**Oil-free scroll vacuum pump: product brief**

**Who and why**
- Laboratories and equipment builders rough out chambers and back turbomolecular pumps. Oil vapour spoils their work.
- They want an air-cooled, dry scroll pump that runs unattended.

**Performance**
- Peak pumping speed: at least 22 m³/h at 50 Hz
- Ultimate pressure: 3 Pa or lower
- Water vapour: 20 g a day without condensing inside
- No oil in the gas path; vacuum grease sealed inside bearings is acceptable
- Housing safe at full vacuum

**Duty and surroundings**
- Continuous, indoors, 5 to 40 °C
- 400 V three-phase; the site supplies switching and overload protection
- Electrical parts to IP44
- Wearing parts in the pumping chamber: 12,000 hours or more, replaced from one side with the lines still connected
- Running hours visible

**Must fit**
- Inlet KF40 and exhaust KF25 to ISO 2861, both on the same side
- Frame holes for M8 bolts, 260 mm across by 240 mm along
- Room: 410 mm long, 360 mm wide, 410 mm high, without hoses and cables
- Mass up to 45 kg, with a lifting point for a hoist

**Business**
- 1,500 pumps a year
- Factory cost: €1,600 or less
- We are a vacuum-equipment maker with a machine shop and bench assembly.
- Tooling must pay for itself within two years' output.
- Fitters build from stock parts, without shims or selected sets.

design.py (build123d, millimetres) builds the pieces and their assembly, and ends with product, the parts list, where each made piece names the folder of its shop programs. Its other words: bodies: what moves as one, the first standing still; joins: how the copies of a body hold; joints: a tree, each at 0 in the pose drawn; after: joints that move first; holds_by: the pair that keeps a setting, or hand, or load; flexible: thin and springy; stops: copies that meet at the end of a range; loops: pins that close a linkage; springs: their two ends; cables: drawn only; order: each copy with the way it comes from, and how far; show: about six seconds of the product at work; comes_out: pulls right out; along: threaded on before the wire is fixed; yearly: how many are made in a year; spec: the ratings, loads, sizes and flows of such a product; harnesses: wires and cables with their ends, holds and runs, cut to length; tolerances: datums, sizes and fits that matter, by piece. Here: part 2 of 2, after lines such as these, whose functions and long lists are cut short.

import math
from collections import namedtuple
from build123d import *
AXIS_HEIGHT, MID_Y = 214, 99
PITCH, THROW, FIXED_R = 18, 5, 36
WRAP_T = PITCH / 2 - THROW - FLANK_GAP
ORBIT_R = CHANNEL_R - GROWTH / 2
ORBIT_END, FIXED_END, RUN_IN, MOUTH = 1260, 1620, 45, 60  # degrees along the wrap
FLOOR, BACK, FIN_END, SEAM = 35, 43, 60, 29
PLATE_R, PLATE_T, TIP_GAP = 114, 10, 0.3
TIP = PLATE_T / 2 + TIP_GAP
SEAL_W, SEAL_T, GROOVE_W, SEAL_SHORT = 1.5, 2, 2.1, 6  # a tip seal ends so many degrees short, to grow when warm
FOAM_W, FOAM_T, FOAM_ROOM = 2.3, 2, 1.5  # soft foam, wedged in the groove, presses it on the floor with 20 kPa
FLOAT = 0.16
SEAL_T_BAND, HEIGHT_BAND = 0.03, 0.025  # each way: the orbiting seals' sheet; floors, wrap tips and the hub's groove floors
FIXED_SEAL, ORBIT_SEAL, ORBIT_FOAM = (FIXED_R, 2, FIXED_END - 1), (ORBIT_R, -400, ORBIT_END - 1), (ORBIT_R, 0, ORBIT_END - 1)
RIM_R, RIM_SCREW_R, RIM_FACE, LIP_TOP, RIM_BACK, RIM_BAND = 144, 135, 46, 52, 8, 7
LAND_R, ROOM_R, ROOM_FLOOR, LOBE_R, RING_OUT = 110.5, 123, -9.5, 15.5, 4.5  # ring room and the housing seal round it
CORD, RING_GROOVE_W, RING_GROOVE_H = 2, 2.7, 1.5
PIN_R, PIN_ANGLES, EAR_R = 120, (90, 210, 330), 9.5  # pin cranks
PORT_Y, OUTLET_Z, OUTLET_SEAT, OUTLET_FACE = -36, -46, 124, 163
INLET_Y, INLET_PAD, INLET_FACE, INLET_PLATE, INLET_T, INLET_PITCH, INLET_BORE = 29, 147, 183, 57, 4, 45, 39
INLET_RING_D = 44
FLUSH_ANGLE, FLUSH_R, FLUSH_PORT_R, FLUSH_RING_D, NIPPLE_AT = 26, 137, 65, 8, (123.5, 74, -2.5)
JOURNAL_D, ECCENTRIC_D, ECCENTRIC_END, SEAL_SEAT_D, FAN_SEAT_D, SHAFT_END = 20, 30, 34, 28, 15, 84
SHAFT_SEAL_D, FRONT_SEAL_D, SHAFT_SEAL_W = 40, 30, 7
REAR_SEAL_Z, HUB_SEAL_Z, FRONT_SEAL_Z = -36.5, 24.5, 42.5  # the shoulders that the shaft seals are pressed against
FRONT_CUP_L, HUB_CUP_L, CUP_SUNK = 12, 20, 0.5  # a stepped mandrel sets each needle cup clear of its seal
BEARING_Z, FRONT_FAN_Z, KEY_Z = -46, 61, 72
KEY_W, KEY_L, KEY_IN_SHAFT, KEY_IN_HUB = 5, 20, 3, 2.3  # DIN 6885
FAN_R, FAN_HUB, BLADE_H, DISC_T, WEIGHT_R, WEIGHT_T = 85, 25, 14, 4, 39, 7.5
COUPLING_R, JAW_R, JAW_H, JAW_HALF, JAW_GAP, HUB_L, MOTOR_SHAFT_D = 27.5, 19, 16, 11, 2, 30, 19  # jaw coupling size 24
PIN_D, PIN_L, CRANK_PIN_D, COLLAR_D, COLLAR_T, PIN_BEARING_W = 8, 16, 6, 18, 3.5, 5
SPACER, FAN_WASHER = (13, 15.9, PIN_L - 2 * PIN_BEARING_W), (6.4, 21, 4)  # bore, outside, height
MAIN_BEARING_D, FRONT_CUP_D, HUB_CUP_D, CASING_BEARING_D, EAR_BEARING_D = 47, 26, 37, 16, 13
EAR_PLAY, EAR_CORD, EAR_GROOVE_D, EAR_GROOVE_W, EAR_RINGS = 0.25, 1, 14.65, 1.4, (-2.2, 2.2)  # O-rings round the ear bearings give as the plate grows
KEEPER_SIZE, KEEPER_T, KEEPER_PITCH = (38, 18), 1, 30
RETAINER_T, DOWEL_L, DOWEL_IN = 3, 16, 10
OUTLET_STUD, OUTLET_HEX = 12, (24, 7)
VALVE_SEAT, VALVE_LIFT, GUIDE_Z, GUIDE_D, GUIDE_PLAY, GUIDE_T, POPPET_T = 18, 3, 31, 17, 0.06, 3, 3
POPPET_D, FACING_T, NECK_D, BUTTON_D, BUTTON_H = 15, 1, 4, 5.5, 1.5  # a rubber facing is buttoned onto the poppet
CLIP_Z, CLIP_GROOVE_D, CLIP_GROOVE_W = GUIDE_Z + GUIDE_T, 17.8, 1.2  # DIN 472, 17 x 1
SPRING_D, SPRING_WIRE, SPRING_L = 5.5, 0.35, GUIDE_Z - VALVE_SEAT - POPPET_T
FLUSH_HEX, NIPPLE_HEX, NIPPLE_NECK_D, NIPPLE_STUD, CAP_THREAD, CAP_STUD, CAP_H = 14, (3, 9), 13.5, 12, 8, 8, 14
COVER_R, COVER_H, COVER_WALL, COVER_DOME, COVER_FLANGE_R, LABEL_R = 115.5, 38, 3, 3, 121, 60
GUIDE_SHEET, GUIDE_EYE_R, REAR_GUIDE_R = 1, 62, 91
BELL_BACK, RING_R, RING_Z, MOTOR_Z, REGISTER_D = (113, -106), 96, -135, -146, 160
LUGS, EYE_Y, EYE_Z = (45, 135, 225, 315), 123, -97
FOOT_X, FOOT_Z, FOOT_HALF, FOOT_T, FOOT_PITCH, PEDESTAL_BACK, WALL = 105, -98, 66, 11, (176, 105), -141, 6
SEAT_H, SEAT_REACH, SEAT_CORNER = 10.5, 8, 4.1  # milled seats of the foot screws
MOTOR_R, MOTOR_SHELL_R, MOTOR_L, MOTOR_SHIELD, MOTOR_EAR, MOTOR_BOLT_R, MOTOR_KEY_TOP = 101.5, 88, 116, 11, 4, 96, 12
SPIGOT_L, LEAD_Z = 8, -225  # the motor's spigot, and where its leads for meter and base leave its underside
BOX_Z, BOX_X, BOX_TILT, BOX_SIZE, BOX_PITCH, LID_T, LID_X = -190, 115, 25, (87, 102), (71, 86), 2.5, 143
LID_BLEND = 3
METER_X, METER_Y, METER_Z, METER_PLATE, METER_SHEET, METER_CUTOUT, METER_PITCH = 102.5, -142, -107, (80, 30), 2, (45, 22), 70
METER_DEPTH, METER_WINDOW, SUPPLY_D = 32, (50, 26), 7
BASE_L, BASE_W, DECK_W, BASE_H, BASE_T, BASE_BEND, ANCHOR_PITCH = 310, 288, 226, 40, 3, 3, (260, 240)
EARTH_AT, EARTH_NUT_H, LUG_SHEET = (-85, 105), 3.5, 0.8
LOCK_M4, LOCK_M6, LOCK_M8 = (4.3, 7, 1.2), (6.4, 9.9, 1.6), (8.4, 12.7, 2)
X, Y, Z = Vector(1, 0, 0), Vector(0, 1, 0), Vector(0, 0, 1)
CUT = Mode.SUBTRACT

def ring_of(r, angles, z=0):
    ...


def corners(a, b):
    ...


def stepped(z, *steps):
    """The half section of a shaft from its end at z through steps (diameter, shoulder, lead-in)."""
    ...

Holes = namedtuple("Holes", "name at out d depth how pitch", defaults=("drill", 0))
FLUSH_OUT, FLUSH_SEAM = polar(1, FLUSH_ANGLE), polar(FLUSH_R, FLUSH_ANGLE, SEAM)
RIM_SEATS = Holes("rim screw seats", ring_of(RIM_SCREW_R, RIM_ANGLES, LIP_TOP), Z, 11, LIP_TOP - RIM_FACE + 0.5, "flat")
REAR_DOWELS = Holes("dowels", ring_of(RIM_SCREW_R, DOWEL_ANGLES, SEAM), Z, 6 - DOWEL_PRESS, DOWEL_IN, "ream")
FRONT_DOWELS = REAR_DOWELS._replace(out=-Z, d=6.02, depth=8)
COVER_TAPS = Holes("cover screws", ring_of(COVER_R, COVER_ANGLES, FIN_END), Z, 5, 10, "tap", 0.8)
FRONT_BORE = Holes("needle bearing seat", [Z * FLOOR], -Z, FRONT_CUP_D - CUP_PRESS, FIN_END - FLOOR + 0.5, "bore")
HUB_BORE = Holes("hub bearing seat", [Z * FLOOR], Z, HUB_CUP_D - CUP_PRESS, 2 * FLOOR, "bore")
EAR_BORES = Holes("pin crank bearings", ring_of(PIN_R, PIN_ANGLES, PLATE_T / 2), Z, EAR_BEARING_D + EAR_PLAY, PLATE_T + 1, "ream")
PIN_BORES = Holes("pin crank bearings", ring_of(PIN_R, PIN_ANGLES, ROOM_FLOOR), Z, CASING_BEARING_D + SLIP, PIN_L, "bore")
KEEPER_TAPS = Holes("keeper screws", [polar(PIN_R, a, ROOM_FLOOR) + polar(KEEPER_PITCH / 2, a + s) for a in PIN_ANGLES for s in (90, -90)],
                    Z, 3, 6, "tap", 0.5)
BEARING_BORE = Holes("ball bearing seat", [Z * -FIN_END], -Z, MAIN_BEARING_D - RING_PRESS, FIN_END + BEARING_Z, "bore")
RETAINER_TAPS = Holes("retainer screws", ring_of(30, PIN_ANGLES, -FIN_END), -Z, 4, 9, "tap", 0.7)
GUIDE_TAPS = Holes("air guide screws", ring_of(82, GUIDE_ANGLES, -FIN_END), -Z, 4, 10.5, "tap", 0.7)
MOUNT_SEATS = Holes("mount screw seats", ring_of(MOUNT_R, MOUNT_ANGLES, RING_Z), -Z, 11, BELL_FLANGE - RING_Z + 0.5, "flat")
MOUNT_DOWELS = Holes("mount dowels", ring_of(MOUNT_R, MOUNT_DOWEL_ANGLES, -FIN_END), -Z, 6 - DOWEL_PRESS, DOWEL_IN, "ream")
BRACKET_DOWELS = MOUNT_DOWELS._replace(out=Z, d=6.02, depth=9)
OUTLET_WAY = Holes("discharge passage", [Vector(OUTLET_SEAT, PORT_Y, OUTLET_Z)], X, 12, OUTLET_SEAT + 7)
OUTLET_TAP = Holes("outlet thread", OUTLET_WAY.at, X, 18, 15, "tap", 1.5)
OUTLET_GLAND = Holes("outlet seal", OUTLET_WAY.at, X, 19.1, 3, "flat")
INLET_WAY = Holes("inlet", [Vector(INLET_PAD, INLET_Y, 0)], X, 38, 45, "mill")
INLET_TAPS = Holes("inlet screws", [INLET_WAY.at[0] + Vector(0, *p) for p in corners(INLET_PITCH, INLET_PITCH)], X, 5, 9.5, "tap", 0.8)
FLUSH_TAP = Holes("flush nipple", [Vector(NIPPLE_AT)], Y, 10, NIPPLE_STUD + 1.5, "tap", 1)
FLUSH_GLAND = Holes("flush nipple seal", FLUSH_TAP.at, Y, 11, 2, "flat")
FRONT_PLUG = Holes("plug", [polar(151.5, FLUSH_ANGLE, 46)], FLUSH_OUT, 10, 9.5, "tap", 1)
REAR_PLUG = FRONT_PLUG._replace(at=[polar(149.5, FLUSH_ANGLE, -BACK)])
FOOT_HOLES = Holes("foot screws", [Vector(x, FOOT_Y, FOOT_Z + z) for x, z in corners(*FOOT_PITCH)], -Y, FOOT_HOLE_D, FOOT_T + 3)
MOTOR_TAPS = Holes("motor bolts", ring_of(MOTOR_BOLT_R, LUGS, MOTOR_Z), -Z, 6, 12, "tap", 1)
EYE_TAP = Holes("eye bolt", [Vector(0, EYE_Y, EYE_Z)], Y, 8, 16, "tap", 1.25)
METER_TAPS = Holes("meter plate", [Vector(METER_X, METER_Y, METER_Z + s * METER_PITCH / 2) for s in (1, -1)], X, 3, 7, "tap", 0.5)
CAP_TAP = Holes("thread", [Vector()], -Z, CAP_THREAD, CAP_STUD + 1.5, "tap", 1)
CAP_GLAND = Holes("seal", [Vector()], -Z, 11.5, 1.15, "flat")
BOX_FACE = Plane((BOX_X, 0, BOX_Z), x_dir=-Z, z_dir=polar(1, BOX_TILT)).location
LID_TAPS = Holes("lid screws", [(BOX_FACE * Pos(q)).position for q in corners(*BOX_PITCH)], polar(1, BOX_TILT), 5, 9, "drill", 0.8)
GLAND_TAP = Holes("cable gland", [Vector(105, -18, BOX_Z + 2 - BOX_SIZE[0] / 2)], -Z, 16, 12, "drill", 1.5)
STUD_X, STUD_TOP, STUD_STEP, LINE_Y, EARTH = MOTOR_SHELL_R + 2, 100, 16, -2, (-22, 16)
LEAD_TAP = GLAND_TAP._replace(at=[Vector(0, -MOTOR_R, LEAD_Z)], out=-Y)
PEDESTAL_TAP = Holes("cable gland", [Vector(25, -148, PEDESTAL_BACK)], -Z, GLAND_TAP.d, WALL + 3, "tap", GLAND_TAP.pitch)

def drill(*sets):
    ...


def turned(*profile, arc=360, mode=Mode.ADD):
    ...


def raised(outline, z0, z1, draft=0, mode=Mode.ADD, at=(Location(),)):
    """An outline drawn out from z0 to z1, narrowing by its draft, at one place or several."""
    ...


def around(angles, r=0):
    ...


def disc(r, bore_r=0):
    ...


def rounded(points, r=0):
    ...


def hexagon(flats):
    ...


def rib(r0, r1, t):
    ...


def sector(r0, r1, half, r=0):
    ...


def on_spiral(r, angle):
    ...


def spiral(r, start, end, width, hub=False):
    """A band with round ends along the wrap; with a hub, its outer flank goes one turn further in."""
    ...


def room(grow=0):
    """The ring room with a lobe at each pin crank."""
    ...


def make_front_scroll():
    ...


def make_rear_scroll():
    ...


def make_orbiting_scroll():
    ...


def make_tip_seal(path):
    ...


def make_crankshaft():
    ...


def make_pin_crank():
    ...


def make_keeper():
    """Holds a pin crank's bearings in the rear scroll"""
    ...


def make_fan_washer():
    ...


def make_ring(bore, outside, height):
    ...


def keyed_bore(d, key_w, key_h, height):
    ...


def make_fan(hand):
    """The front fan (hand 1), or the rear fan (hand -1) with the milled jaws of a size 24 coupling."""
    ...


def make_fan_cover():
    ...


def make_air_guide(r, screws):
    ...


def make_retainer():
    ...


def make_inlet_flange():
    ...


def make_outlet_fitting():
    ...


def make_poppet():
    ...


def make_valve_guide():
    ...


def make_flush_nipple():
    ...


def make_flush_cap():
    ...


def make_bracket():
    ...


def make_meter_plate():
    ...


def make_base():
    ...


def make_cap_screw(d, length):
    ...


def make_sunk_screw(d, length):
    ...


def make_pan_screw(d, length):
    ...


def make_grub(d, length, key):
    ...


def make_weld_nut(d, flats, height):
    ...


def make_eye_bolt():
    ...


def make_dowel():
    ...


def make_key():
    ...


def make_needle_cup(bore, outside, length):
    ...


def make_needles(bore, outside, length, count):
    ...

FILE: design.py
def make_seal_backing(path):
    with BuildPart() as p:
        raised(spiral(*path, FOAM_W), 0, FOAM_T)
    return p.part


def make_lip_seal(bore, outside, width=SHAFT_SEAL_W, twin=True):
    """Pressure on a lip's open side shuts it. Twin lips stand back to back: one holds the exhaust in, the other air and grease out."""
    shape = [(0.93, 0), (1, 0.1), (1, 0.9), (0.93, 1), (0.72, 1), (0.72, 0.3), (0.4, 0.3), (0.36, 0.95), (0.23, 0.95), (0, 0.75), (0, 0.68), (0.2, 0.28), (0.22, 0)]
    if twin:
        shape = [(a, (1 + way * b) / 2) for way in (1, -1) for a, b in shape[2:-1][::way]]
    with BuildPart() as p:
        turned(*[(bore / 2 + a * (outside - bore) / 2, b * width) for a, b in shape])
    return p.part


def make_o_ring(bore, cord):
    with BuildPart() as p:
        Torus((bore + cord) / 2, cord / 2)
    return p.part


def make_housing_ring():
    with BuildPart() as p:
        path = room(RING_OUT).wire()
        with BuildSketch(Plane(path @ 0, x_dir=Z, z_dir=path % 0)):
            Circle(CORD / 2)
        sweep(path=path)
    return p.part


def make_coupling_hub():
    with BuildPart() as p:
        raised(disc(COUPLING_R), 0, HUB_L)
        raised(sector(JAW_R, COUPLING_R, JAW_HALF), HUB_L, HUB_L + JAW_H, at=around(LUGS))
        keyed_bore(MOTOR_SHAFT_D, 6, 2.8, HUB_L)
        drill(Holes("set screw", [Vector(COUPLING_R, 0, HUB_L / 2)], X, 5, COUPLING_R - MOTOR_SHAFT_D / 2))
    return p.part


def make_spider():
    with BuildPart() as p:
        raised(disc(JAW_R - 0.3, 13.5), 0, JAW_H - JAW_GAP)
        raised(sector(JAW_R - 1, COUPLING_R, 22.5 - JAW_HALF), 0, JAW_H - JAW_GAP, at=around([22.5 + 45 * k for k in range(8)]))
    return p.part


def make_motor():
    back = MOTOR_Z - MOTOR_L
    with BuildPart() as p:
        add(BOX_FACE * Pos(0, 0, -4) * raised(rounded(corners(*BOX_SIZE), 7), 0, 4, mode=Mode.PRIVATE))
        with BuildSketch(Plane.YZ.offset(70)):
            with Locations((0, BOX_Z)):
                RectangleRounded(88, BOX_SIZE[0] - 4, 6)
        extrude(amount=80)
        split(bisect_by=Plane(BOX_FACE), keep=Keep.BOTTOM)
        turned(*stepped(MOTOR_Z + SPIGOT_L, (REGISTER_D - 0.04, MOTOR_Z, 1.5))[:-1], (MOTOR_SHELL_R, MOTOR_Z),
               (MOTOR_SHELL_R, back - 4), (MOTOR_SHELL_R - 8, back - MOTOR_SHIELD), (0, back - MOTOR_SHIELD))
        fin = rounded([(MOTOR_SHELL_R - 1, -1.7), (MOTOR_R, -0.9), (MOTOR_R, 0.9), (MOTOR_SHELL_R - 1, 1.7)])
        angles = [7.5 * (k + 0.5) for k in range(2, 46)]
        raised(fin, back, MOTOR_Z, at=around([a for a in angles if abs(a % 90 - 45) > 5]))
        raised(rounded(corners(18, 16), 2), back, MOTOR_Z, at=around(LUGS, MOTOR_R - 8))
        raised(rib(70, MOTOR_R + 1, 14), back - MOTOR_EAR, back, at=around(LUGS))
        raised(disc(3.3), back - MOTOR_EAR, MOTOR_Z, mode=CUT, at=around(LUGS, MOTOR_BOLT_R))
        raised(disc(MOTOR_SHAFT_D / 2 + 0.03), back, MOTOR_Z + SPIGOT_L, mode=CUT)
        with BuildSketch(Plane.YZ.offset(STUD_X)):
            with Locations((0, BOX_Z)):
                RectangleRounded(60, 60, 10)
        extrude(amount=60, mode=CUT)
        add([Solid.make_cylinder(2, STUD_TOP - STUD_X, Plane((STUD_X, y, BOX_Z + z), z_dir=X))  # six winding studs and earth
             for y, z in [EARTH] + [(LINE_Y + i * STUD_STEP, j * STUD_STEP) for i in (0, 1) for j in (-1, 0, 1)]])
        raised(rounded(corners(28, 16)), LEAD_Z - 14, LEAD_Z + 30, at=[Pos(0, 8 - MOTOR_R)])  # lead outlet
        drill(LID_TAPS, GLAND_TAP, LEAD_TAP)
    return p.part


def make_motor_shaft():
    with BuildPart() as p:
        raised(disc(MOTOR_SHAFT_D / 2), MOTOR_Z - MOTOR_L + 0.1, MOTOR_Z + 43)
        chamfer(p.edges().group_by(Axis.Z)[-1], 1)
        raised(rounded(corners(6, 6)), MOTOR_Z + 15, MOTOR_Z + 40, at=[Pos(MOTOR_KEY_TOP - 3, 0)])
    return p.part


def make_terminal_lid():
    with BuildPart() as p:
        add(BOX_FACE * raised(rounded(corners(*BOX_SIZE), 7), 0, LID_T, mode=Mode.PRIVATE))
        for inset, mode in ((0, Mode.ADD), (LID_T, CUT)):
            with BuildPart(mode=Mode.PRIVATE) as dome:
                raised(rounded(corners(75 - 2 * inset, 76 - 2 * inset), 19 - inset), 95, LID_X - inset, 3)
                fillet(dome.edges().group_by(Axis.Z)[-1], 5 - inset)
            add(Pos(0, 0, BOX_Z) * Plane.YZ.location * dome.part, mode=mode)
            if not inset:
                fillet(p.faces().filter_by(Plane(BOX_FACE)).sort_by(Axis((0, 0, 0), LID_TAPS.out))[-1].inner_wires()[0].edges(), LID_BLEND)
        split(bisect_by=Plane(BOX_FACE))
        drill(LID_TAPS._replace(out=-LID_TAPS.out, d=5.5, depth=LID_T))
    return p.part


def make_gland():
    with BuildPart() as p:
        turned((0, -8), (8, -8), (8, 0), (7.6, 0), (7.6, 5.5), (10.6, 5.5), (10.6, 19), (7.6, 25), (0, 25))
        raised(hexagon(19), 0, 3.5)
        raised(disc(SUPPLY_D / 2), -8, 25, mode=CUT)
    return p.part


def make_circlip():
    r = CLIP_GROOVE_D / 2
    with BuildPart() as p:
        with BuildSketch():
            Circle(r)
            with Locations((0.4, 0)):
                Circle(r - 1.7, mode=CUT)
            with Locations(ring_of(r - 2, (30, -30))):
                Circle(1.9)
                Circle(0.85, mode=CUT)
            Polygon((0, 0), *ring_of(2 * r, (-20, 20)), mode=CUT)
        extrude(amount=1)
    return p.part


def make_hour_meter():
    with BuildPart() as p:
        raised(rounded(corners(52, 26), 1), 0, 6)
        raised(rounded(corners(38, 11)), 4, 6, mode=CUT, at=[Pos(0, 2)])
        raised(rounded(corners(METER_CUTOUT[0] - 0.3, METER_CUTOUT[1] - 0.3), 1), 0, -METER_DEPTH)
        with BuildSketch(Plane.YZ):  # barbs behind the plate
            y = METER_CUTOUT[1] / 2
            Polygon((y + 0.5, -METER_SHEET), (-y - 0.5, -METER_SHEET), (0.5 - y, -METER_SHEET - 3), (y - 0.5, -METER_SHEET - 3))
        extrude(amount=5, both=True)
    return p.part


HEAD = Location((0, MID_Y, AXIS_HEIGHT), (90, 0, 0))
FLIP = Rot(180, 0, 0)


def at(z, x=0):
    return HEAD * Pos(x, 0, z)


def seats(holes, lift=0):
    return [HEAD * Plane(p + holes.out * lift, x_dir=-Z if abs(holes.out.Z) < 1 else X, z_dir=holes.out).location for p in holes.at]


def point(place, *xyz):
    return [round(v, 4) for v in (place * Pos(*xyz)).position]


BASE = Pos(0, MID_Y - FOOT_Z)
INLET, OUTLET, FLUSH, GLAND, LEAD_OUT, LEAD_IN = (seats(h)[0] for h in (INLET_WAY, OUTLET_WAY, FLUSH_TAP, GLAND_TAP, LEAD_TAP, PEDESTAL_TAP))
METER = HEAD * Plane((METER_X, METER_Y, METER_Z), x_dir=-Z, z_dir=X).location
BASE_EARTH = BASE * Pos(*EARTH_AT, BASE_H)
PINS = seats(PIN_BORES)
FANS = [at(FRONT_FAN_Z), at(-FIN_END) * FLIP]
HUB_Z = -FIN_END - FAN_HUB - JAW_H - JAW_GAP - HUB_L

if __name__ == "__main__":
    orbit_seal, fixed_seal, bed = make_tip_seal(ORBIT_SEAL), make_tip_seal(FIXED_SEAL), SEAL_T + FOAM_ROOM / 2
    lower = [pin * Pos(0, 0, z) for pin in PINS for z in (-PIN_L, -PIN_BEARING_W)]
    upper = [pin * Pos(THROW, 0, z - ROOM_FLOOR) for pin in PINS for z in (-PIN_BEARING_W, 0)]
    shoulders = at(HUB_SEAL_Z, THROW), at(-HUB_SEAL_Z, THROW) * FLIP
    cups = [s * Pos(0, 0, -CUP_SUNK - HUB_CUP_L) for s in shoulders]
    assembly = Compound(children=[
        BASE * make_base(),  # Base-1
        *[BASE * Pos(x, y, BASE_T) * make_weld_nut(10, 17, 8) for x, y in corners(*ANCHOR_PITCH)],  # Base nut
        *[BASE * Pos(x, -y, BASE_H - BASE_T) * FLIP * make_weld_nut(8, 14, 6.5) for x, y in corners(*FOOT_PITCH)],  # Deck nut
        BASE_EARTH * Pos(0, 0, -BASE_T) * FLIP * make_weld_nut(4, 9, EARTH_NUT_H),  # Earth nut-1
        BASE_EARTH * Pos(0, 0, LUG_SHEET) * make_ring(*LOCK_M4),  # Earth lock washer-1
        BASE_EARTH * Pos(0, 0, LUG_SHEET + LOCK_M4[2]) * make_pan_screw(4, 10),  # Earth screw-1
        HEAD * make_bracket(),  # Bracket-1
        *[s * FLIP * make_ring(*LOCK_M8) for s in seats(FOOT_HOLES, -SEAT_H)],  # Foot lock washer
        *[s * FLIP * make_cap_screw(8, 25) for s in seats(FOOT_HOLES, -SEAT_H - LOCK_M8[2])],  # Foot screw
        seats(EYE_TAP)[0] * Rot(0, 0, 35) * make_eye_bolt(),  # Eye bolt-1
        HEAD * make_rear_scroll(),  # Rear scroll-1
        HEAD * make_front_scroll(),  # Front scroll-1
        at(0, THROW) * make_orbiting_scroll(),  # Orbiting scroll-1
        *[at(z) * fixed_seal for z in (PLATE_T / 2, -PLATE_T / 2 - SEAL_T)],  # Fixed tip seal
        *[at(z, THROW) * orbit_seal for z in (FLOOR - SEAL_T, -FLOOR)],  # Orbiting tip seal
        *[at(s * (PLATE_T / 2 + bed) - FOAM_T / 2) * make_seal_backing(FIXED_SEAL) for s in (1, -1)],  # Fixed seal backing
        *[at(s * (FLOOR - bed) - FOAM_T / 2, THROW) * make_seal_backing(ORBIT_FOAM) for s in (1, -1)],  # Orbiting seal backing
        at(SEAM - RING_GROOVE_H / 2) * make_housing_ring(),  # Housing O-ring-1
        at(-RING_GROOVE_H / 2) * Pos(FLUSH_SEAM) * make_o_ring(FLUSH_RING_D, CORD),  # Flush O-ring-1
        *[s * make_dowel() for s in seats(REAR_DOWELS, -DOWEL_IN) + seats(MOUNT_DOWELS, -DOWEL_IN)],  # Dowel
        *[s * make_ring(*LOCK_M6) for s in seats(RIM_SEATS, -RIM_SEATS.depth)],  # Rim lock washer
        *[s * make_cap_screw(6, 30) for s in seats(RIM_SEATS, LOCK_M6[2] - RIM_SEATS.depth)],  # Rim screw
        *[s * make_ring(*LOCK_M6) for s in seats(MOUNT_SEATS, -MOUNT_SEATS.depth)],  # Mount lock washer
        *[s * make_cap_screw(6, 20) for s in seats(MOUNT_SEATS, LOCK_M6[2] - MOUNT_SEATS.depth)],  # Mount screw
        HEAD * make_crankshaft(),  # Crankshaft-1
        at(-FIN_END) * make_ring(JOURNAL_D, 28.6, 14),  # Main bearing inner-1
        at(-FIN_END) * make_ring(28.7, MAIN_BEARING_D, 14),  # Main bearing outer-1
        at(REAR_SEAL_Z) * FLIP * make_lip_seal(SEAL_SEAT_D, SHAFT_SEAL_D),  # Rear shaft seal-1
        at(-FIN_END - RETAINER_T) * make_retainer(),  # Bearing retainer-1
        *[s * make_cap_screw(4, 10) for s in seats(RETAINER_TAPS, RETAINER_T)],  # Retainer screw, thread lock
        at(FRONT_SEAL_Z + CUP_SUNK) * make_needle_cup(JOURNAL_D, FRONT_CUP_D, FRONT_CUP_L),  # Front bearing cup-1
        at(FRONT_SEAL_Z + CUP_SUNK) * make_needles(JOURNAL_D, FRONT_CUP_D, FRONT_CUP_L, 26),  # Front bearing needles-1
        at(FRONT_SEAL_Z) * FLIP * make_lip_seal(JOURNAL_D, FRONT_SEAL_D),  # Front shaft seal-1
        at(FIN_END - CUP_SUNK) * FLIP * make_lip_seal(JOURNAL_D, FRONT_CUP_D, 4, twin=False),  # Front grease seal-1
        *[s * make_needle_cup(ECCENTRIC_D, HUB_CUP_D, HUB_CUP_L) for s in cups],  # Hub bearing cup
        *[s * make_needles(ECCENTRIC_D, HUB_CUP_D, HUB_CUP_L, 31) for s in cups],  # Hub bearing needles
        *[s * make_lip_seal(ECCENTRIC_D, SHAFT_SEAL_D) for s in shoulders],  # Hub shaft seal
        *[pin * make_pin_crank() for pin in PINS],  # Pin crank
        *[s * make_ring(PIN_D, 10.6, PIN_BEARING_W) for s in lower],  # Casing bearing inner
        *[s * make_ring(10.7, CASING_BEARING_D, PIN_BEARING_W) for s in lower],  # Casing bearing outer
        *[pin * Pos(0, 0, PIN_BEARING_W - PIN_L) * make_ring(*SPACER) for pin in PINS],  # Bearing spacer
        *[pin * Rot(0, 0, a) * make_keeper() for pin, a in zip(PINS, PIN_ANGLES)],  # Bearing keeper
        *[s * make_pan_screw(3, 6) for s in seats(KEEPER_TAPS, KEEPER_T)],  # Keeper screw, thread lock
        *[s * make_ring(CRANK_PIN_D, 8.2, PIN_BEARING_W) for s in upper],  # Ear bearing inner
        *[s * make_ring(8.3, EAR_BEARING_D, PIN_BEARING_W) for s in upper],  # Ear bearing outer
        *[pin * Pos(THROW, 0, z - ROOM_FLOOR) * make_o_ring(EAR_BEARING_D, EAR_CORD) for pin in PINS for z in EAR_RINGS],  # Ear O-ring
        at(FIN_END) * make_air_guide(COVER_FLANGE_R, COVER_TAPS),  # Front air guide-1
        at(-FIN_END - GUIDE_SHEET) * make_air_guide(REAR_GUIDE_R, GUIDE_TAPS),  # Rear air guide-1
        *[s * make_cap_screw(4, 10) for s in seats(GUIDE_TAPS, GUIDE_SHEET)],  # Air guide screw, thread lock
        *[at(z, FAN_SEAT_D / 2 - KEY_IN_SHAFT) * Rot(0, 90, 0) * make_key() for z in (KEY_Z, -KEY_Z)],  # Fan key
        FANS[0] * make_fan(1),  # Front fan-1
        FANS[1] * make_fan(-1),  # Rear fan-1
        *[s * Pos(0, 0, FAN_HUB) * make_fan_washer() for s in FANS],  # Fan washer
        *[s * Pos(0, 0, FAN_HUB + FAN_WASHER[2]) * make_sunk_screw(6, 16) for s in FANS],  # Fan screw, thread lock
        at(FIN_END + GUIDE_SHEET) * make_fan_cover(),  # Fan cover-1
        *[s * make_pan_screw(5, 12) for s in seats(COVER_TAPS, GUIDE_SHEET + COVER_WALL)],  # Cover screw
        FANS[1] * Pos(0, 0, FAN_HUB + JAW_GAP) * make_spider(),  # Coupling spider-1
        at(HUB_Z) * make_coupling_hub(),  # Coupling hub-1
        at(HUB_Z + HUB_L / 2, MOTOR_KEY_TOP + 10) * Rot(0, 90, 0) * make_grub(5, 10, 2.5),  # Set screw, thread lock-1
        HEAD * make_motor(),  # Motor-1
        HEAD * make_motor_shaft(),  # Motor shaft-1
        HEAD * make_terminal_lid(),  # Terminal lid-1
        *[s * make_pan_screw(5, 10) for s in seats(LID_TAPS, LID_T)],  # Lid screw
        *[s * make_gland() for s in (GLAND, LEAD_OUT, LEAD_IN)],  # Cable gland
        *[s * make_ring(*LOCK_M6) for s in seats(MOTOR_TAPS, MOTOR_L + MOTOR_EAR)],  # Motor lock washer
        *[s * make_cap_screw(6, 130) for s in seats(MOTOR_TAPS, MOTOR_L + MOTOR_EAR + LOCK_M6[2])],  # Motor bolt
        INLET * make_inlet_flange(),  # Inlet flange-1
        INLET * Pos(0, 0, -RING_GROOVE_H / 2) * make_o_ring(INLET_RING_D, CORD),  # Inlet O-ring-1
        *[s * make_cap_screw(5, 12) for s in seats(INLET_TAPS, INLET_T)],  # Inlet screw
        OUTLET * make_outlet_fitting(),  # Outlet fitting-1
        OUTLET * Pos(0, 0, -OUTLET_GLAND.depth / 2) * make_o_ring(15.5, CORD),  # Outlet O-ring-1
        OUTLET * Pos(0, 0, VALVE_SEAT) * make_poppet(),  # Poppet-1
        OUTLET * Pos(0, 0, VALVE_SEAT) * make_ring(NECK_D, POPPET_D, FACING_T),  # Poppet facing-1
        OUTLET * Pos(0, 0, VALVE_SEAT + POPPET_T) * make_ring(SPRING_D - 2 * SPRING_WIRE, SPRING_D, SPRING_L),  # Valve spring-1
        OUTLET * Pos(0, 0, GUIDE_Z) * make_valve_guide(),  # Valve guide-1
        OUTLET * Pos(0, 0, CLIP_Z) * make_circlip(),  # Valve circlip-1
        FLUSH * make_flush_nipple(),  # Flush nipple-1
        FLUSH * Pos(0, 0, -FLUSH_GLAND.depth / 2) * make_o_ring(8.5, 1.5),  # Nipple O-ring-1
        FLUSH * Pos(0, 0, NIPPLE_HEX[1] + CAP_GLAND.depth / 2) * make_o_ring(CAP_THREAD, 1.5),  # Cap O-ring-1
        FLUSH * Pos(0, 0, NIPPLE_HEX[1]) * make_flush_cap(),  # Flush cap-1
        *[s * make_grub(10, 8, 5) for s in seats(FRONT_PLUG) + seats(REAR_PLUG)],  # Passage plug
        METER * make_meter_plate(),  # Meter plate-1
        METER * Pos(0, 0, METER_SHEET) * make_hour_meter(),  # Hour meter-1
        *[s * make_pan_screw(3, 6) for s in seats(METER_TAPS, METER_SHEET)],  # Meter screw
    ])


def each(name, count, first=1, step=1):
    return [f"{name}-{k}" for k in range(first, count + 1, step)]


def rings(bearing, k):
    return [f"{bearing} bearing {ring}-{k}" for ring in ("inner", "outer")]


def made(folder, material, finish, *threads):
    return {"folder": folder, "material": material, "finish": finish, "threads": list(threads)}


def bought(name, material, finish, grams, *threads):
    return {"bought": name, "material": material, "finish": finish, "grams": grams, "threads": list(threads)}


def thread(male, d, pitch, start, end):
    return {"male": male, "d": d, "pitch": pitch, "from": list(start), "to": list(end)}


def tapped(holes):
    return [thread(False, holes.d, holes.pitch, p, p - holes.out * holes.depth) for p in holes.at]


def located(*sets):
    return [{"at": list(p - h.out * 3), "size": "JS6", "position": 0.035, "ra": 0.8} for h in sets for p in h.at]


def ground(*seats):
    """The four throws are held to 0.01 each way."""
    return [{"at": point, "size": size, "position": 0.02, "ra": 0.2} for point, size in seats]


def wrap_faces(r, end, floor, tip, z):
    """A wrap's floor and tip, and each half turn of its flanks, within 0.033 of its place about the bearing seat."""
    flanks = [on_spiral(r + s * WRAP_T / 2, a) + Z * z for s in (1, -1) for a in range(90, end - 180 * (1 + s), 180)]
    return [{"at": list(on_spiral(r + PITCH / 2, 450) + Z * floor), "place": HEIGHT_BAND, "ra": 0.4},
            {"at": list(on_spiral(r + (WRAP_T + GROOVE_W) / 4, 450) + Z * tip), "place": HEIGHT_BAND},
            *[{"at": list(p), "size": [-0.025, 0.025], "position": 0.04} for p in flanks]]


def put(way, travel, *copies):
    return {"put": list(copies), "from": list(way), "travel": travel}


def joined(how, host, *copies):
    return [[c, host, how] for c in copies]


def hinge(name, on, place):
    return {"name": name, "type": "hinge", "on": on, "moves": name, "at": point(place), "axis": FRONT}


FRONT, REAR, UP, DOWN, SIDE = (0, -1, 0), (0, 1, 0), (0, 0, 1), (0, 0, -1), (1, 0, 0)
SLANT, LID_WAY = ((way.X, 0, way.Y) for way in (FLUSH_OUT, LID_TAPS.out))
CAST, STAINLESS, SCROLL_GREY, MOTOR_GREY = "aluminium A356", "stainless steel 304", "#46454a paint", "#5d656f paint"
# The motor's register, through bolts and flying leads are built to the pump maker's order
MOTOR = "flange induction motor 3-phase 230/400 V 600 W 1425 rpm IP44, with terminal box and meter lead"
COUPLING = "jaw coupling size 24, one hub of bore 19 with spider, 60 N m"
CORES = [("L1", "line.1", "brown", 1.6), ("L2", "line.2", "black", 1.6), ("L3", "line.3", "grey", 1.6), ("PE", "earth.1", "green-yellow", 0)]
HK2012, HK3020 = "needle roller bearing 20 x 26 x 12, PFPE grease", "needle roller bearing 30 x 37 x 20, PFPE grease"
WETTED = {1: ("Rear scroll", "Front scroll", "Orbiting scroll", "Crankshaft", "Inlet flange", "Outlet fitting", "Poppet", "Valve spring", "Valve guide",
              "Valve circlip", "Flush nipple", "Flush cap", "Rear shaft seal", "Front shaft seal", "Poppet facing",
              *(f"{name} O-ring" for name in ("Housing", "Flush", "Inlet", "Outlet", "Nipple", "Cap"))),
          2: ("Fixed tip seal", "Orbiting tip seal", "Fixed seal backing", "Orbiting seal backing", "Hub shaft seal", "Passage plug"),
          3: ("Pin crank", "Bearing spacer", "Bearing keeper"),
          6: ("Keeper screw, thread lock", "Casing bearing inner", "Casing bearing outer", "Ear bearing inner", "Ear bearing outer", "Ear O-ring")}

product = {
    "name": "Oil-free scroll vacuum pump",
    "yearly": 1500,
    "pieces": {
        "Base": made("base", "steel DC01", "#17161b paint"),
        "Bracket": made("bracket", "cast iron", MOTOR_GREY, *tapped(PEDESTAL_TAP)),
        # the scrolls are T6 and hard-anodised, with their seats masked; the fixed ones are painted outside only
        "Rear scroll": made("rear_scroll", CAST, SCROLL_GREY, *tapped(OUTLET_TAP), *tapped(FLUSH_TAP)),
        "Front scroll": made("front_scroll", CAST, SCROLL_GREY),
        "Orbiting scroll": made("orbiting_scroll", CAST, "anodised aluminium"),
        # the tip seals' PTFE is the dry-running grade with 20% polyimide
        "Fixed tip seal": {**made("fixed_tip_seal", "PTFE", "#c9a66b plastic"), "flexible": True},
        "Orbiting tip seal": {**made("orbiting_tip_seal", "PTFE", "#c9a66b plastic"), "flexible": True},
        "Crankshaft": made("crankshaft", "case-hardening steel 16MnCr5", "ground steel"),
        "Pin crank": made("pin_crank", "alloy steel 42CrMo4", "bright steel"),
        "Bearing spacer": made("bearing_spacer", "stainless steel 303", "stainless steel"),
        "Bearing keeper": made("bearing_keeper", STAINLESS, "stainless steel"),
        "Bearing retainer": made("bearing_retainer", "steel DC01", "zinc steel"),
        "Front air guide": made("front_air_guide", "steel DC01", "black paint"),
        "Rear air guide": made("rear_air_guide", "steel DC01", "black paint"),
        "Front fan": made("front_fan", CAST, "black paint"),
        "Rear fan": made("rear_fan", CAST, "black paint"),
        "Fan washer": made("fan_washer", "alloy steel 42CrMo4", "zinc steel"),
        "Fan cover": made("fan_cover", "PC-ABS", "#1c1b1d plastic"),
        "Inlet flange": made("inlet_flange", STAINLESS, "stainless steel"),
        "Outlet fitting": made("outlet_fitting", "stainless steel 303", "stainless steel",
                               thread(True, OUTLET_TAP.d, OUTLET_TAP.pitch, Z * -OUTLET_STUD, Z * -3)),
        "Poppet": made("poppet", "PEEK", "#b9a98c plastic"),
        "Valve spring": made("valve_spring", STAINLESS, "stainless steel"),
        "Valve guide": made("valve_guide", "stainless steel 303", "stainless steel"),
        "Flush nipple": made("flush_nipple", "stainless steel 303", "stainless steel", thread(True, FLUSH_TAP.d, 1, Z * -NIPPLE_STUD, Z * -2),
                             thread(True, CAP_THREAD, 1, Z * (NIPPLE_HEX[1] + 2), Z * (NIPPLE_HEX[1] + CAP_STUD))),
        "Flush cap": made("flush_cap", "stainless steel 303", "stainless steel", *tapped(CAP_TAP)),
        "Meter plate": made("meter_plate", "steel DC01", MOTOR_GREY),
        "Motor": bought(MOTOR, "aluminium", MOTOR_GREY, 13500, *tapped(LID_TAPS), *tapped(GLAND_TAP), *tapped(LEAD_TAP)),
        "Motor shaft": bought(MOTOR, "steel C45", "steel", 350),
        "Terminal lid": bought(MOTOR, "mild steel", MOTOR_GREY, 150),
        "Cable gland": bought("cable gland M16 x 1.5 with strain relief, IP68", "PA6", "black plastic", 8, thread(True, 16, 1.5, Z * -8, Z * 0)),
        "Hour meter": bought("hour meter, bezel 52 x 26, snap-in, sealed front, tabs 4.8, 230 V 1 W", "PC", "light grey plastic", 40),
        "Coupling hub": bought(COUPLING, "steel", "steel", 531, thread(False, 5, 0.8, (COUPLING_R, 0, HUB_L / 2), (MOTOR_KEY_TOP, 0, HUB_L / 2))),
        "Coupling spider": bought(COUPLING, "polyurethane rubber", "red", 21),
        "Front bearing cup": bought(HK2012, "case-hardened sheet steel", "bright steel", 8),
        "Front bearing needles": bought(HK2012, "bearing steel 100Cr6", "bright steel", 6),
        "Hub bearing cup": bought(HK3020, "case-hardened sheet steel", "bright steel", 21),
        "Hub bearing needles": bought(HK3020, "bearing steel 100Cr6", "bright steel", 18),
        **{f"{name} bearing {ring}": bought(f"ball bearing {size}, FKM seals, PFPE vacuum grease", steel, "bright steel", grams * share)
           for name, size, steel, grams in (("Main", "6204 C4, 20 x 47 x 14", "bearing steel 100Cr6", 106), ("Casing", "688, 8 x 16 x 5", "stainless steel 440C", 4),
                                            ("Ear", "686, 6 x 13 x 5", "stainless steel 440C", 3)) for ring, share in (("inner", 0.25), ("outer", 0.75))},
        **{f"{name} shaft seal": bought(f"rotary shaft seal {size}, FKM, two opposed PTFE-faced lips, PFPE grease between", "rubber FKM", "black rubber", grams)
           for name, size, grams in (("Rear", "28 x 40 x 7", 10), ("Front", "20 x 30 x 7", 6), ("Hub", "30 x 40 x 7", 9))},
        "Front grease seal": bought("rotary shaft seal 20 x 26 x 4, FKM", "rubber FKM", "black rubber", 2),
        "Poppet facing": bought("flat rubber washer 4 x 15 x 1, FKM 60 Shore A", "rubber FKM", "black rubber", 0.3),
        **{f"{name} seal backing": bought("soft open-cell silicone foam strip 2.3 x 2, 20 kPa at 25%, post-cured, cut to length", "silicone foam", "white rubber", 2)
           for name in ("Fixed", "Orbiting")},
        "Housing O-ring": bought("O-ring 258 x 2, FKM", "rubber FKM", "black rubber", 5),
        **{f"{name} O-ring": {"bought": f"ORING {size}", "material": "rubber FKM"}
           for name, size in (("Flush", "8x2"), ("Inlet", "44x2"), ("Outlet", "15.5x2"), ("Nipple", "8.5x1.5"), ("Cap", "8x1.5"), ("Ear", "13x1"))},
        "Base nut": bought("hexagon weld nut DIN929 M10, stainless", STAINLESS, "stainless steel", 10, thread(False, 10, 1.5, Z * 0, Z * 8)),
        "Deck nut": bought("hexagon weld nut DIN929 M8", "mild steel", "steel", 5, thread(False, 8, 1.25, Z * 0, Z * 6.5)),
        "Earth nut": bought("hexagon weld nut DIN929 M4, stainless", STAINLESS, "stainless steel", 1, thread(False, 4, 0.7, Z * 0, Z * EARTH_NUT_H)),
        "Eye bolt": bought("collar eye bolt M8 JIS B 1168, 80 kg, zinc-plated", "forged steel C15E", "zinc steel", 32, thread(True, 8, 1.25, Z * -15, Z * 0)),
        "Passage plug": bought("taper screw plug DIN906 M10x1, stainless, with sealant", STAINLESS, "stainless steel", 4, thread(True, 10, 1, Z * 0, Z * -8)),
        "Valve circlip": {**bought("internal circlip DIN472 17 x 1, stainless", "stainless spring steel 301", "stainless steel", 0.7), "flexible": True},
        "Dowel": {"bought": "ISO2338 6x16"},
        "Fan key": bought("parallel key DIN6885 A 5 x 5 x 20, steel C45", "steel C45", "bright steel", 4),
        **{f"{name} lock washer": bought("spring lock washer M6, DIN 7980, square section, 6.1 x 9.9 x 1.6", "zinc steel", "zinc steel", 0.5)
           for name in ("Rim", "Mount", "Motor")},
        "Earth lock washer": bought("spring lock washer M4, DIN 7980, square section, 4.1 x 7 x 1.2", "zinc steel", "zinc steel", 0.2),
        "Foot lock washer": bought("spring lock washer M8, DIN 7980, square section, 8.1 x 12.7 x 2", "zinc steel", "zinc steel", 1),
        **{name: {"bought": size, "finish": "stainless steel"} for name, size in {
            "Foot screw": "ISO4762 M8x25", "Rim screw": "ISO4762 M6x30", "Mount screw": "ISO4762 M6x20", "Motor bolt": "ISO4762 M6x130",
            "Inlet screw": "ISO4762 M5x12", "Cover screw": "ISO7045 M5x12", "Lid screw": "ISO7045 M5x10", "Meter screw": "ISO7045 M3x6",
            "Earth screw": "ISO7045 M4x10", "Fan screw, thread lock": "ISO10642 M6x16", "Retainer screw, thread lock": "ISO4762 M4x10",
            "Air guide screw, thread lock": "ISO4762 M4x10", "Keeper screw, thread lock": "ISO7045 M3x6", "Set screw, thread lock": "ISO4026 M5x10"}.items()},
    },
    "bodies": {
        "frame": ["Base-1"],
        "shaft": ["Crankshaft-1", "Main bearing inner-1", "Front bearing needles-1", *each("Hub bearing needles", 2), *each("Fan key", 2),
                  "Front fan-1", "Rear fan-1", *each("Fan washer", 2), *each("Fan screw, thread lock", 2),
                  "Coupling spider-1", "Coupling hub-1", "Set screw, thread lock-1", "Motor shaft-1"],
        "orbit": ["Orbiting scroll-1", *each("Orbiting tip seal", 2), *each("Orbiting seal backing", 2),
                  *each("Hub bearing cup", 2), *each("Hub shaft seal", 2), *each("Ear bearing outer", 6), *each("Ear O-ring", 6)],
        **{f"pin crank {k}": [f"Pin crank-{k}", *each("Casing bearing inner", 2 * k, 2 * k - 1), *each("Ear bearing inner", 2 * k, 2 * k - 1)] for k in (1, 2, 3)},
        "valve": ["Poppet-1", "Poppet facing-1"],
        "cap": ["Flush cap-1"],
    },
    "joins": [
        *joined("weld", "Base-1", *each("Base nut", 4), *each("Deck nut", 4), "Earth nut-1"),  # projection welds
        *joined("press", "Rear scroll-1", *each("Dowel", 4), "Rear shaft seal-1", "Main bearing outer-1"),
        *joined("press", "Front scroll-1", "Front bearing cup-1", "Front shaft seal-1", "Front grease seal-1"),
        *joined("press", "Orbiting scroll-1", *each("Hub bearing cup", 2), *each("Hub shaft seal", 2)),
        *joined("press", "Crankshaft-1", "Main bearing inner-1"),
        *[[f"{name} bearing inner-{k}", f"Pin crank-{(k + 1) // 2}", "press"] for name in ("Casing", "Ear") for k in range(1, 7)],
        ["Hour meter-1", "Meter plate-1", "snap"], ["Valve circlip-1", "Outlet fitting-1", "snap"],
    ],
    "joints": [
        hinge("shaft", "frame", HEAD),
        hinge("orbit", "shaft", at(0, THROW)),
        *[hinge(f"pin crank {k}", "frame", pin) for k, pin in enumerate(PINS, 1)],
        {"name": "valve", "type": "slide", "on": "frame", "moves": "valve", "at": point(OUTLET, 0, 0, GUIDE_Z), "axis": SIDE,
         "range": [0, VALVE_LIFT], "holds_by": "load"},
        {"name": "cap", "type": "screw", "on": "frame", "moves": "cap", "at": point(FLUSH), "axis": UP, "pitch": 1,
         "range": [0, 360 * CAP_STUD], "comes_out": True},
    ],
    "loops": [{"between": ["orbit", f"pin crank {k}"], "at": point(pin, THROW, 0, -ROOM_FLOOR), "axis": FRONT} for k, pin in enumerate(PINS, 1)],
    "stops": [{"joint": "valve", "at": 0, "between": ["Poppet facing-1", "Outlet fitting-1"]},
              {"joint": "valve", "at": VALVE_LIFT, "between": ["Poppet-1", "Valve guide-1"]},
              {"joint": "cap", "at": 0, "between": ["Flush cap-1", "Flush nipple-1"]}],
    "springs": [{"copy": "Valve spring-1", "from": ["frame", point(OUTLET, 0, 0, GUIDE_Z)], "to": ["valve", point(OUTLET, 0, 0, VALVE_SEAT + POPPET_T)]}],
    "harnesses": [{
        # the lead is pushed through the pedestal's gland, drawn out of the meter's window, and crimped and plugged there
        "name": "Meter lead", "after": "Cable gland-3",
        "ends": {"motor": {"on": "Motor-1", "by": "lead", "at": point(LEAD_OUT, 0, 0, -LEAD_TAP.depth), "out": DOWN},
                 "strip": {"by": "strip", "at": point(LEAD_IN, 0, 0, -14), "along": FRONT},
                 "meter": {"on": "Hour meter-1", "by": "spade 4.8", "at": point(METER, 0, 0, METER_SHEET - METER_DEPTH), "out": [-1, 0, 0], "row": REAR,
                           "pitch": 14, "fitted_in_place": True}},
        "holds": {"out": {"by": "Cable gland-2", "at": point(LEAD_OUT, 0, 0, 8), "along": DOWN},
                  "in": {"by": "Cable gland-3", "at": point(LEAD_IN, 0, 0, 8), "along": FRONT}},
        "runs": [["motor", 20, "out", 106, "in", 22, "strip"], {"via": ["strip", 130, point(HEAD, -10, -145, -100), "meter"], "cover": "sleeve"}],
        "cables": [{"kind": "2x0.75 mains cable", "d": SUPPLY_D, "from": "motor", "to": "strip",
                    "cores": [["U1", "1", "1", "brown", 0.01], ["U2", "2", "2", "blue", 0.01]]}],
        "wires": [["U1", "strip.1", "meter.1", "0.75 mm2 brown 600 V", 0.01], ["U2", "strip.2", "meter.2", "0.75 mm2 blue 600 V", 0.01]]}, {
        "name": "Earth lead", "after": "Cable gland-3",
        "ends": {"motor": {"on": "Motor-1", "by": "lead", "at": point(HEAD, 0, -MOTOR_R, LEAD_Z + 22), "out": DOWN},
                 "base": {"on": "Base-1", "by": "ring M4", "at": point(BASE_EARTH), "out": SIDE, "row": UP}},
        "runs": [["motor", 125, "base"]],
        "wires": [["PE", "motor.1", "base.1", "2.5 mm2 green-yellow"]]}, {
        "name": "Supply", "after": "Cable gland-1",  # the site's fuses, contactor and overload relay protect the motor
        "ends": {"mains": {"by": "open", "at": point(GLAND, 0, 0, 35), "out": FRONT},
                 "strip": {"by": "strip", "at": point(GLAND, 0, 0, -14), "along": FRONT},
                 "line": {"on": "Motor-1", "by": "screw", "at": point(HEAD, STUD_TOP, LINE_Y, BOX_Z), "out": SIDE, "row": REAR, "pitch": STUD_STEP},
                 "earth": {"on": "Motor-1", "by": "ring M4", "at": point(HEAD, STUD_X, EARTH[0], BOX_Z + EARTH[1]), "out": REAR, "row": SIDE}},
        "holds": {"gland": {"by": "Cable gland-1", "at": point(GLAND, 0, 0, 6), "along": FRONT}},
        "runs": [["mains", 29, "gland", 20, "strip"], ["strip", 70, point(HEAD, 126, -10, BOX_Z), "line"], ["strip", 50, "earth"]],
        "cables": [{"kind": "4x0.75 mains cable", "d": SUPPLY_D, "from": "mains", "to": "strip",
                    "cores": [[net, str(k), str(k), colour, amps] for k, (net, _, colour, amps) in enumerate(CORES, 1)]}],
        "wires": [[net, f"strip.{k}", to, f"0.75 mm2 {colour} 600 V", amps] for k, (net, to, colour, amps) in enumerate(CORES, 1)]}],
    "order": [
        {"put": ["Base-1"]}, put(UP, 20, *each("Base nut", 4)), put(DOWN, 20, *each("Deck nut", 4), "Earth nut-1"),
        put(UP, 40, "Bracket-1"),
        *[{"put": each(name, k + 1, k), "path": [[0, 0, 30], [0, y, 0]]} for name in ("Foot lock washer", "Foot screw") for k, y in ((1, -40), (3, 40))],
        {"group": "orbit", "steps": [
            {"put": ["Orbiting scroll-1"]}, put(REAR, 15, *each("Ear O-ring", 6, 1, 2)), put(FRONT, 15, *each("Ear O-ring", 6, 2, 2)),
            put(FRONT, 40, "Hub bearing cup-1", "Hub bearing needles-1"), put(REAR, 40, "Hub bearing cup-2", "Hub bearing needles-2"),
            put(FRONT, 20, "Hub shaft seal-1", "Orbiting seal backing-1"), put(REAR, 20, "Hub shaft seal-2", "Orbiting seal backing-2"),
            put(FRONT, 20, "Orbiting tip seal-1"), put(REAR, 20, "Orbiting tip seal-2")]},
        *[{"group": f"crank {k}", "steps": [
            {"put": [f"Pin crank-{k}"]}, put(REAR, 25, f"Bearing keeper-{k}"), put(REAR, 25, *rings("Casing", 2 * k)),
            put(REAR, 25, f"Bearing spacer-{k}"), put(REAR, 25, *rings("Casing", 2 * k - 1)),
            put(FRONT, 20, *rings("Ear", 2 * k - 1)), put(FRONT, 20, *rings("Ear", 2 * k))]} for k in (1, 2, 3)],

        {"group": "front", "steps": [
            {"put": ["Front scroll-1"]}, put(FRONT, 40, "Front bearing cup-1", "Front bearing needles-1"),
            put(FRONT, 20, "Front grease seal-1"), put(REAR, 45, "Front shaft seal-1", "Fixed seal backing-1"), put(REAR, 20, "Fixed tip seal-1")]},
        {"group": "poppet", "steps": [{"put": ["Poppet-1"]}, put(-X, 10, "Poppet facing-1")]},
        {"group": "nipple", "steps": [{"put": ["Flush nipple-1"]}, put(DOWN, 20, "Nipple O-ring-1"), put(UP, 15, "Cap O-ring-1")]},
        {"group": "outlet", "steps": [
            {"put": ["Outlet fitting-1"]}, put(-X, 20, "Outlet O-ring-1"), put(SIDE, 30, "@poppet"), put(SIDE, 30, "Valve spring-1"), put(SIDE, 20, "Valve guide-1"),
            put(SIDE, 15, "Valve circlip-1")]},
        {"group": "head", "steps": [
            {"put": ["Rear scroll-1"]}, put(REAR, 30, "Rear shaft seal-1", "Dowel-3", "Dowel-4"), put(FRONT, 130, "Crankshaft-1"),
            put(REAR, 50, *rings("Main", 1)), put(REAR, 40, "Bearing retainer-1"), put(REAR, 20, *each("Retainer screw, thread lock", 3)),
            *[put(FRONT, 60, f"@crank {k}") for k in (1, 2, 3)], put(FRONT, 50, *each("Keeper screw, thread lock", 6)),
            put(FRONT, 100, "Fixed seal backing-2"), put(FRONT, 100, "Fixed tip seal-2", "Housing O-ring-1", "Flush O-ring-1", *each("Dowel", 2)),
            put(FRONT, 130, "@orbit"), put(FRONT, 90, "@front"), put(FRONT, 20, *each("Rim lock washer", 6)), put(FRONT, 45, *each("Rim screw", 6)),
            put(REAR, 40, "Rear air guide-1"), put(REAR, 20, *each("Air guide screw, thread lock", 3)),
            *[{"put": [f"Fan key-{k}"], "path": [[5, 0, 0], [0, y, 0]]} for k, y in ((1, -30), (2, 30))],
            put(REAR, 40, "Rear fan-1"), put(REAR, 30, "Fan washer-2"), put(REAR, 40, "Fan screw, thread lock-2"),
            put(FRONT, 40, "Front air guide-1"), put(FRONT, 40, "Front fan-1"), put(FRONT, 20, "Fan washer-1"), put(FRONT, 30, "Fan screw, thread lock-1"),
            put(FRONT, 50, "Fan cover-1"), put(FRONT, 55, *each("Cover screw", 4))]},
        put(FRONT, 90, "@head"), put(REAR, 110, *each("Mount lock washer", 4)), put(REAR, 110, *each("Mount screw", 4)),
        {"group": "motor", "steps": [
            {"put": ["Motor-1", "Motor shaft-1"]}, put(FRONT, 50, "Coupling hub-1", "Coupling spider-1"), put(SIDE, 25, "Set screw, thread lock-1"),
            put(DOWN, 20, "Cable gland-2")]},
        put(REAR, 90, "@motor"), put(REAR, 20, *each("Motor lock washer", 4)), put(REAR, 140, *each("Motor bolt", 4)), put(REAR, 40, "Cable gland-3"),
        put(SIDE, 20, "Inlet O-ring-1"), put(SIDE, 45, "@outlet"), put(SIDE, 20, "Inlet flange-1"), put(SIDE, 50, *each("Inlet screw", 4)),
        put(SLANT, 15, *each("Passage plug", 2)), put(UP, 25, "@nipple"), put(UP, 25, "Eye bolt-1"), put(UP, 15, "Flush cap-1"),
        {"group": "meter", "steps": [{"put": ["Meter plate-1"]}, put(SIDE, 40, "Hour meter-1")]},
        put(SIDE, 45, "@meter"), put(SIDE, 15, *each("Meter screw", 2)), put(UP, 10, "Earth lock washer-1"), put(UP, 15, "Earth screw-1"),
        put(REAR, 45, "Cable gland-1"), put(LID_WAY, 50, "Terminal lid-1"), put(LID_WAY, 50, *each("Lid screw", 4)),
    ],
    "show": [{"move": {"shaft": 360, "valve": VALVE_LIFT}, "seconds": 1.5}, {"move": {"shaft": 1800}, "seconds": 3.5, "steady": True},
             {"move": {"shaft": 2160, "valve": 0}, "seconds": 1.5}],
    "tolerances": {
        "Rear scroll": {"datums": [[0, RIM_R - 2, SEAM], [0, 0, BEARING_Z - 3]],
                        "features": located(BEARING_BORE, PIN_BORES, REAR_DOWELS, MOUNT_DOWELS) + wrap_faces(FIXED_R, FIXED_END, -FLOOR, -TIP, -20)},
        "Front scroll": {"datums": [[0, RIM_R - 2, SEAM], [0, 0, FRONT_SEAL_Z + 3]],
                         "features": located(FRONT_BORE._replace(at=[Z * FRONT_SEAL_Z]), FRONT_DOWELS) + wrap_faces(FIXED_R, FIXED_END, FLOOR, TIP, 20)},
        "Orbiting scroll": {"datums": [[0, 2 - PLATE_R, PLATE_T / 2], [0, 0, 0]],
                            "features": located(HUB_BORE._replace(at=[X * HUB_BORE.d / 2]), EAR_BORES._replace(at=ring_of(PIN_R, PIN_ANGLES, 3)))
                            + [f for s in (1, -1) for f in wrap_faces(ORBIT_R, ORBIT_END, s * PLATE_T / 2, s * (FLOOR - TIP_GAP), s * 20)]
                            + [{"at": list(on_spiral(ORBIT_R, -90) + Z * s * (FLOOR - SEAL_T - FLOAT)), "place": HEIGHT_BAND} for s in (1, -1)]},
        "Orbiting tip seal": {"datums": [list(on_spiral(ORBIT_R, -90))], "features": [{"at": list(on_spiral(ORBIT_R, -90) + Z * SEAL_T), "place": SEAL_T_BAND}]},
        "Crankshaft": {"features": ground(([THROW + ECCENTRIC_D / 2, 0, 0], "h5"), ([JOURNAL_D / 2, 0, 50], "h5"), ([JOURNAL_D / 2, 0, -52], "js5"))},
        "Pin crank": {"features": ground(([PIN_D / 2, 0, -PIN_L / 2], "js5"), ([THROW + CRANK_PIN_D / 2, 0, -ROOM_FLOOR], "js5"))},
        "Bracket": {"features": located(BRACKET_DOWELS)},
    },
    "spec": {
        # IP44: all that is live lies in the motor, its terminal box and the shut pedestal, behind glands
        "size": [327, 372, 370], "grams": 38000, "rpm": 1425, "watts": 600, "volts": 400, "ip": 44, "mbar": 0.01, "range_c": [5, 40],
        "mates": [["Inlet flange-1", "KF40 flange", point(INLET, 0, 0, INLET_FACE - INLET_PAD), SIDE],
                  ["Outlet fitting-1", "KF25 flange", point(OUTLET, 0, 0, OUTLET_FACE - OUTLET_SEAT), SIDE],
                  ["Base-1", "holes 260x240"]],
        "vacuum": ["Rear scroll-1", "Front scroll-1", "Inlet flange-1", "Outlet fitting-1", "Flush nipple-1", "Flush cap-1", *each("Passage plug", 2)],
        "wetted": [copy for count, names in WETTED.items() for name in names for copy in each(name, count)],
        "meets": ["air", "N2", "water vapour"],
        "loads": [{"joint": "shaft", "newton_metres": 4}],
        "flows": [{"of": "air", "bar": 1, "in": point(INLET, 0, 0, 30), "out": point(OUTLET, 0, 5, GUIDE_Z + 5),
                   "open": {"valve": VALVE_LIFT}, "shut": {"valve": 0}}],
    },
}
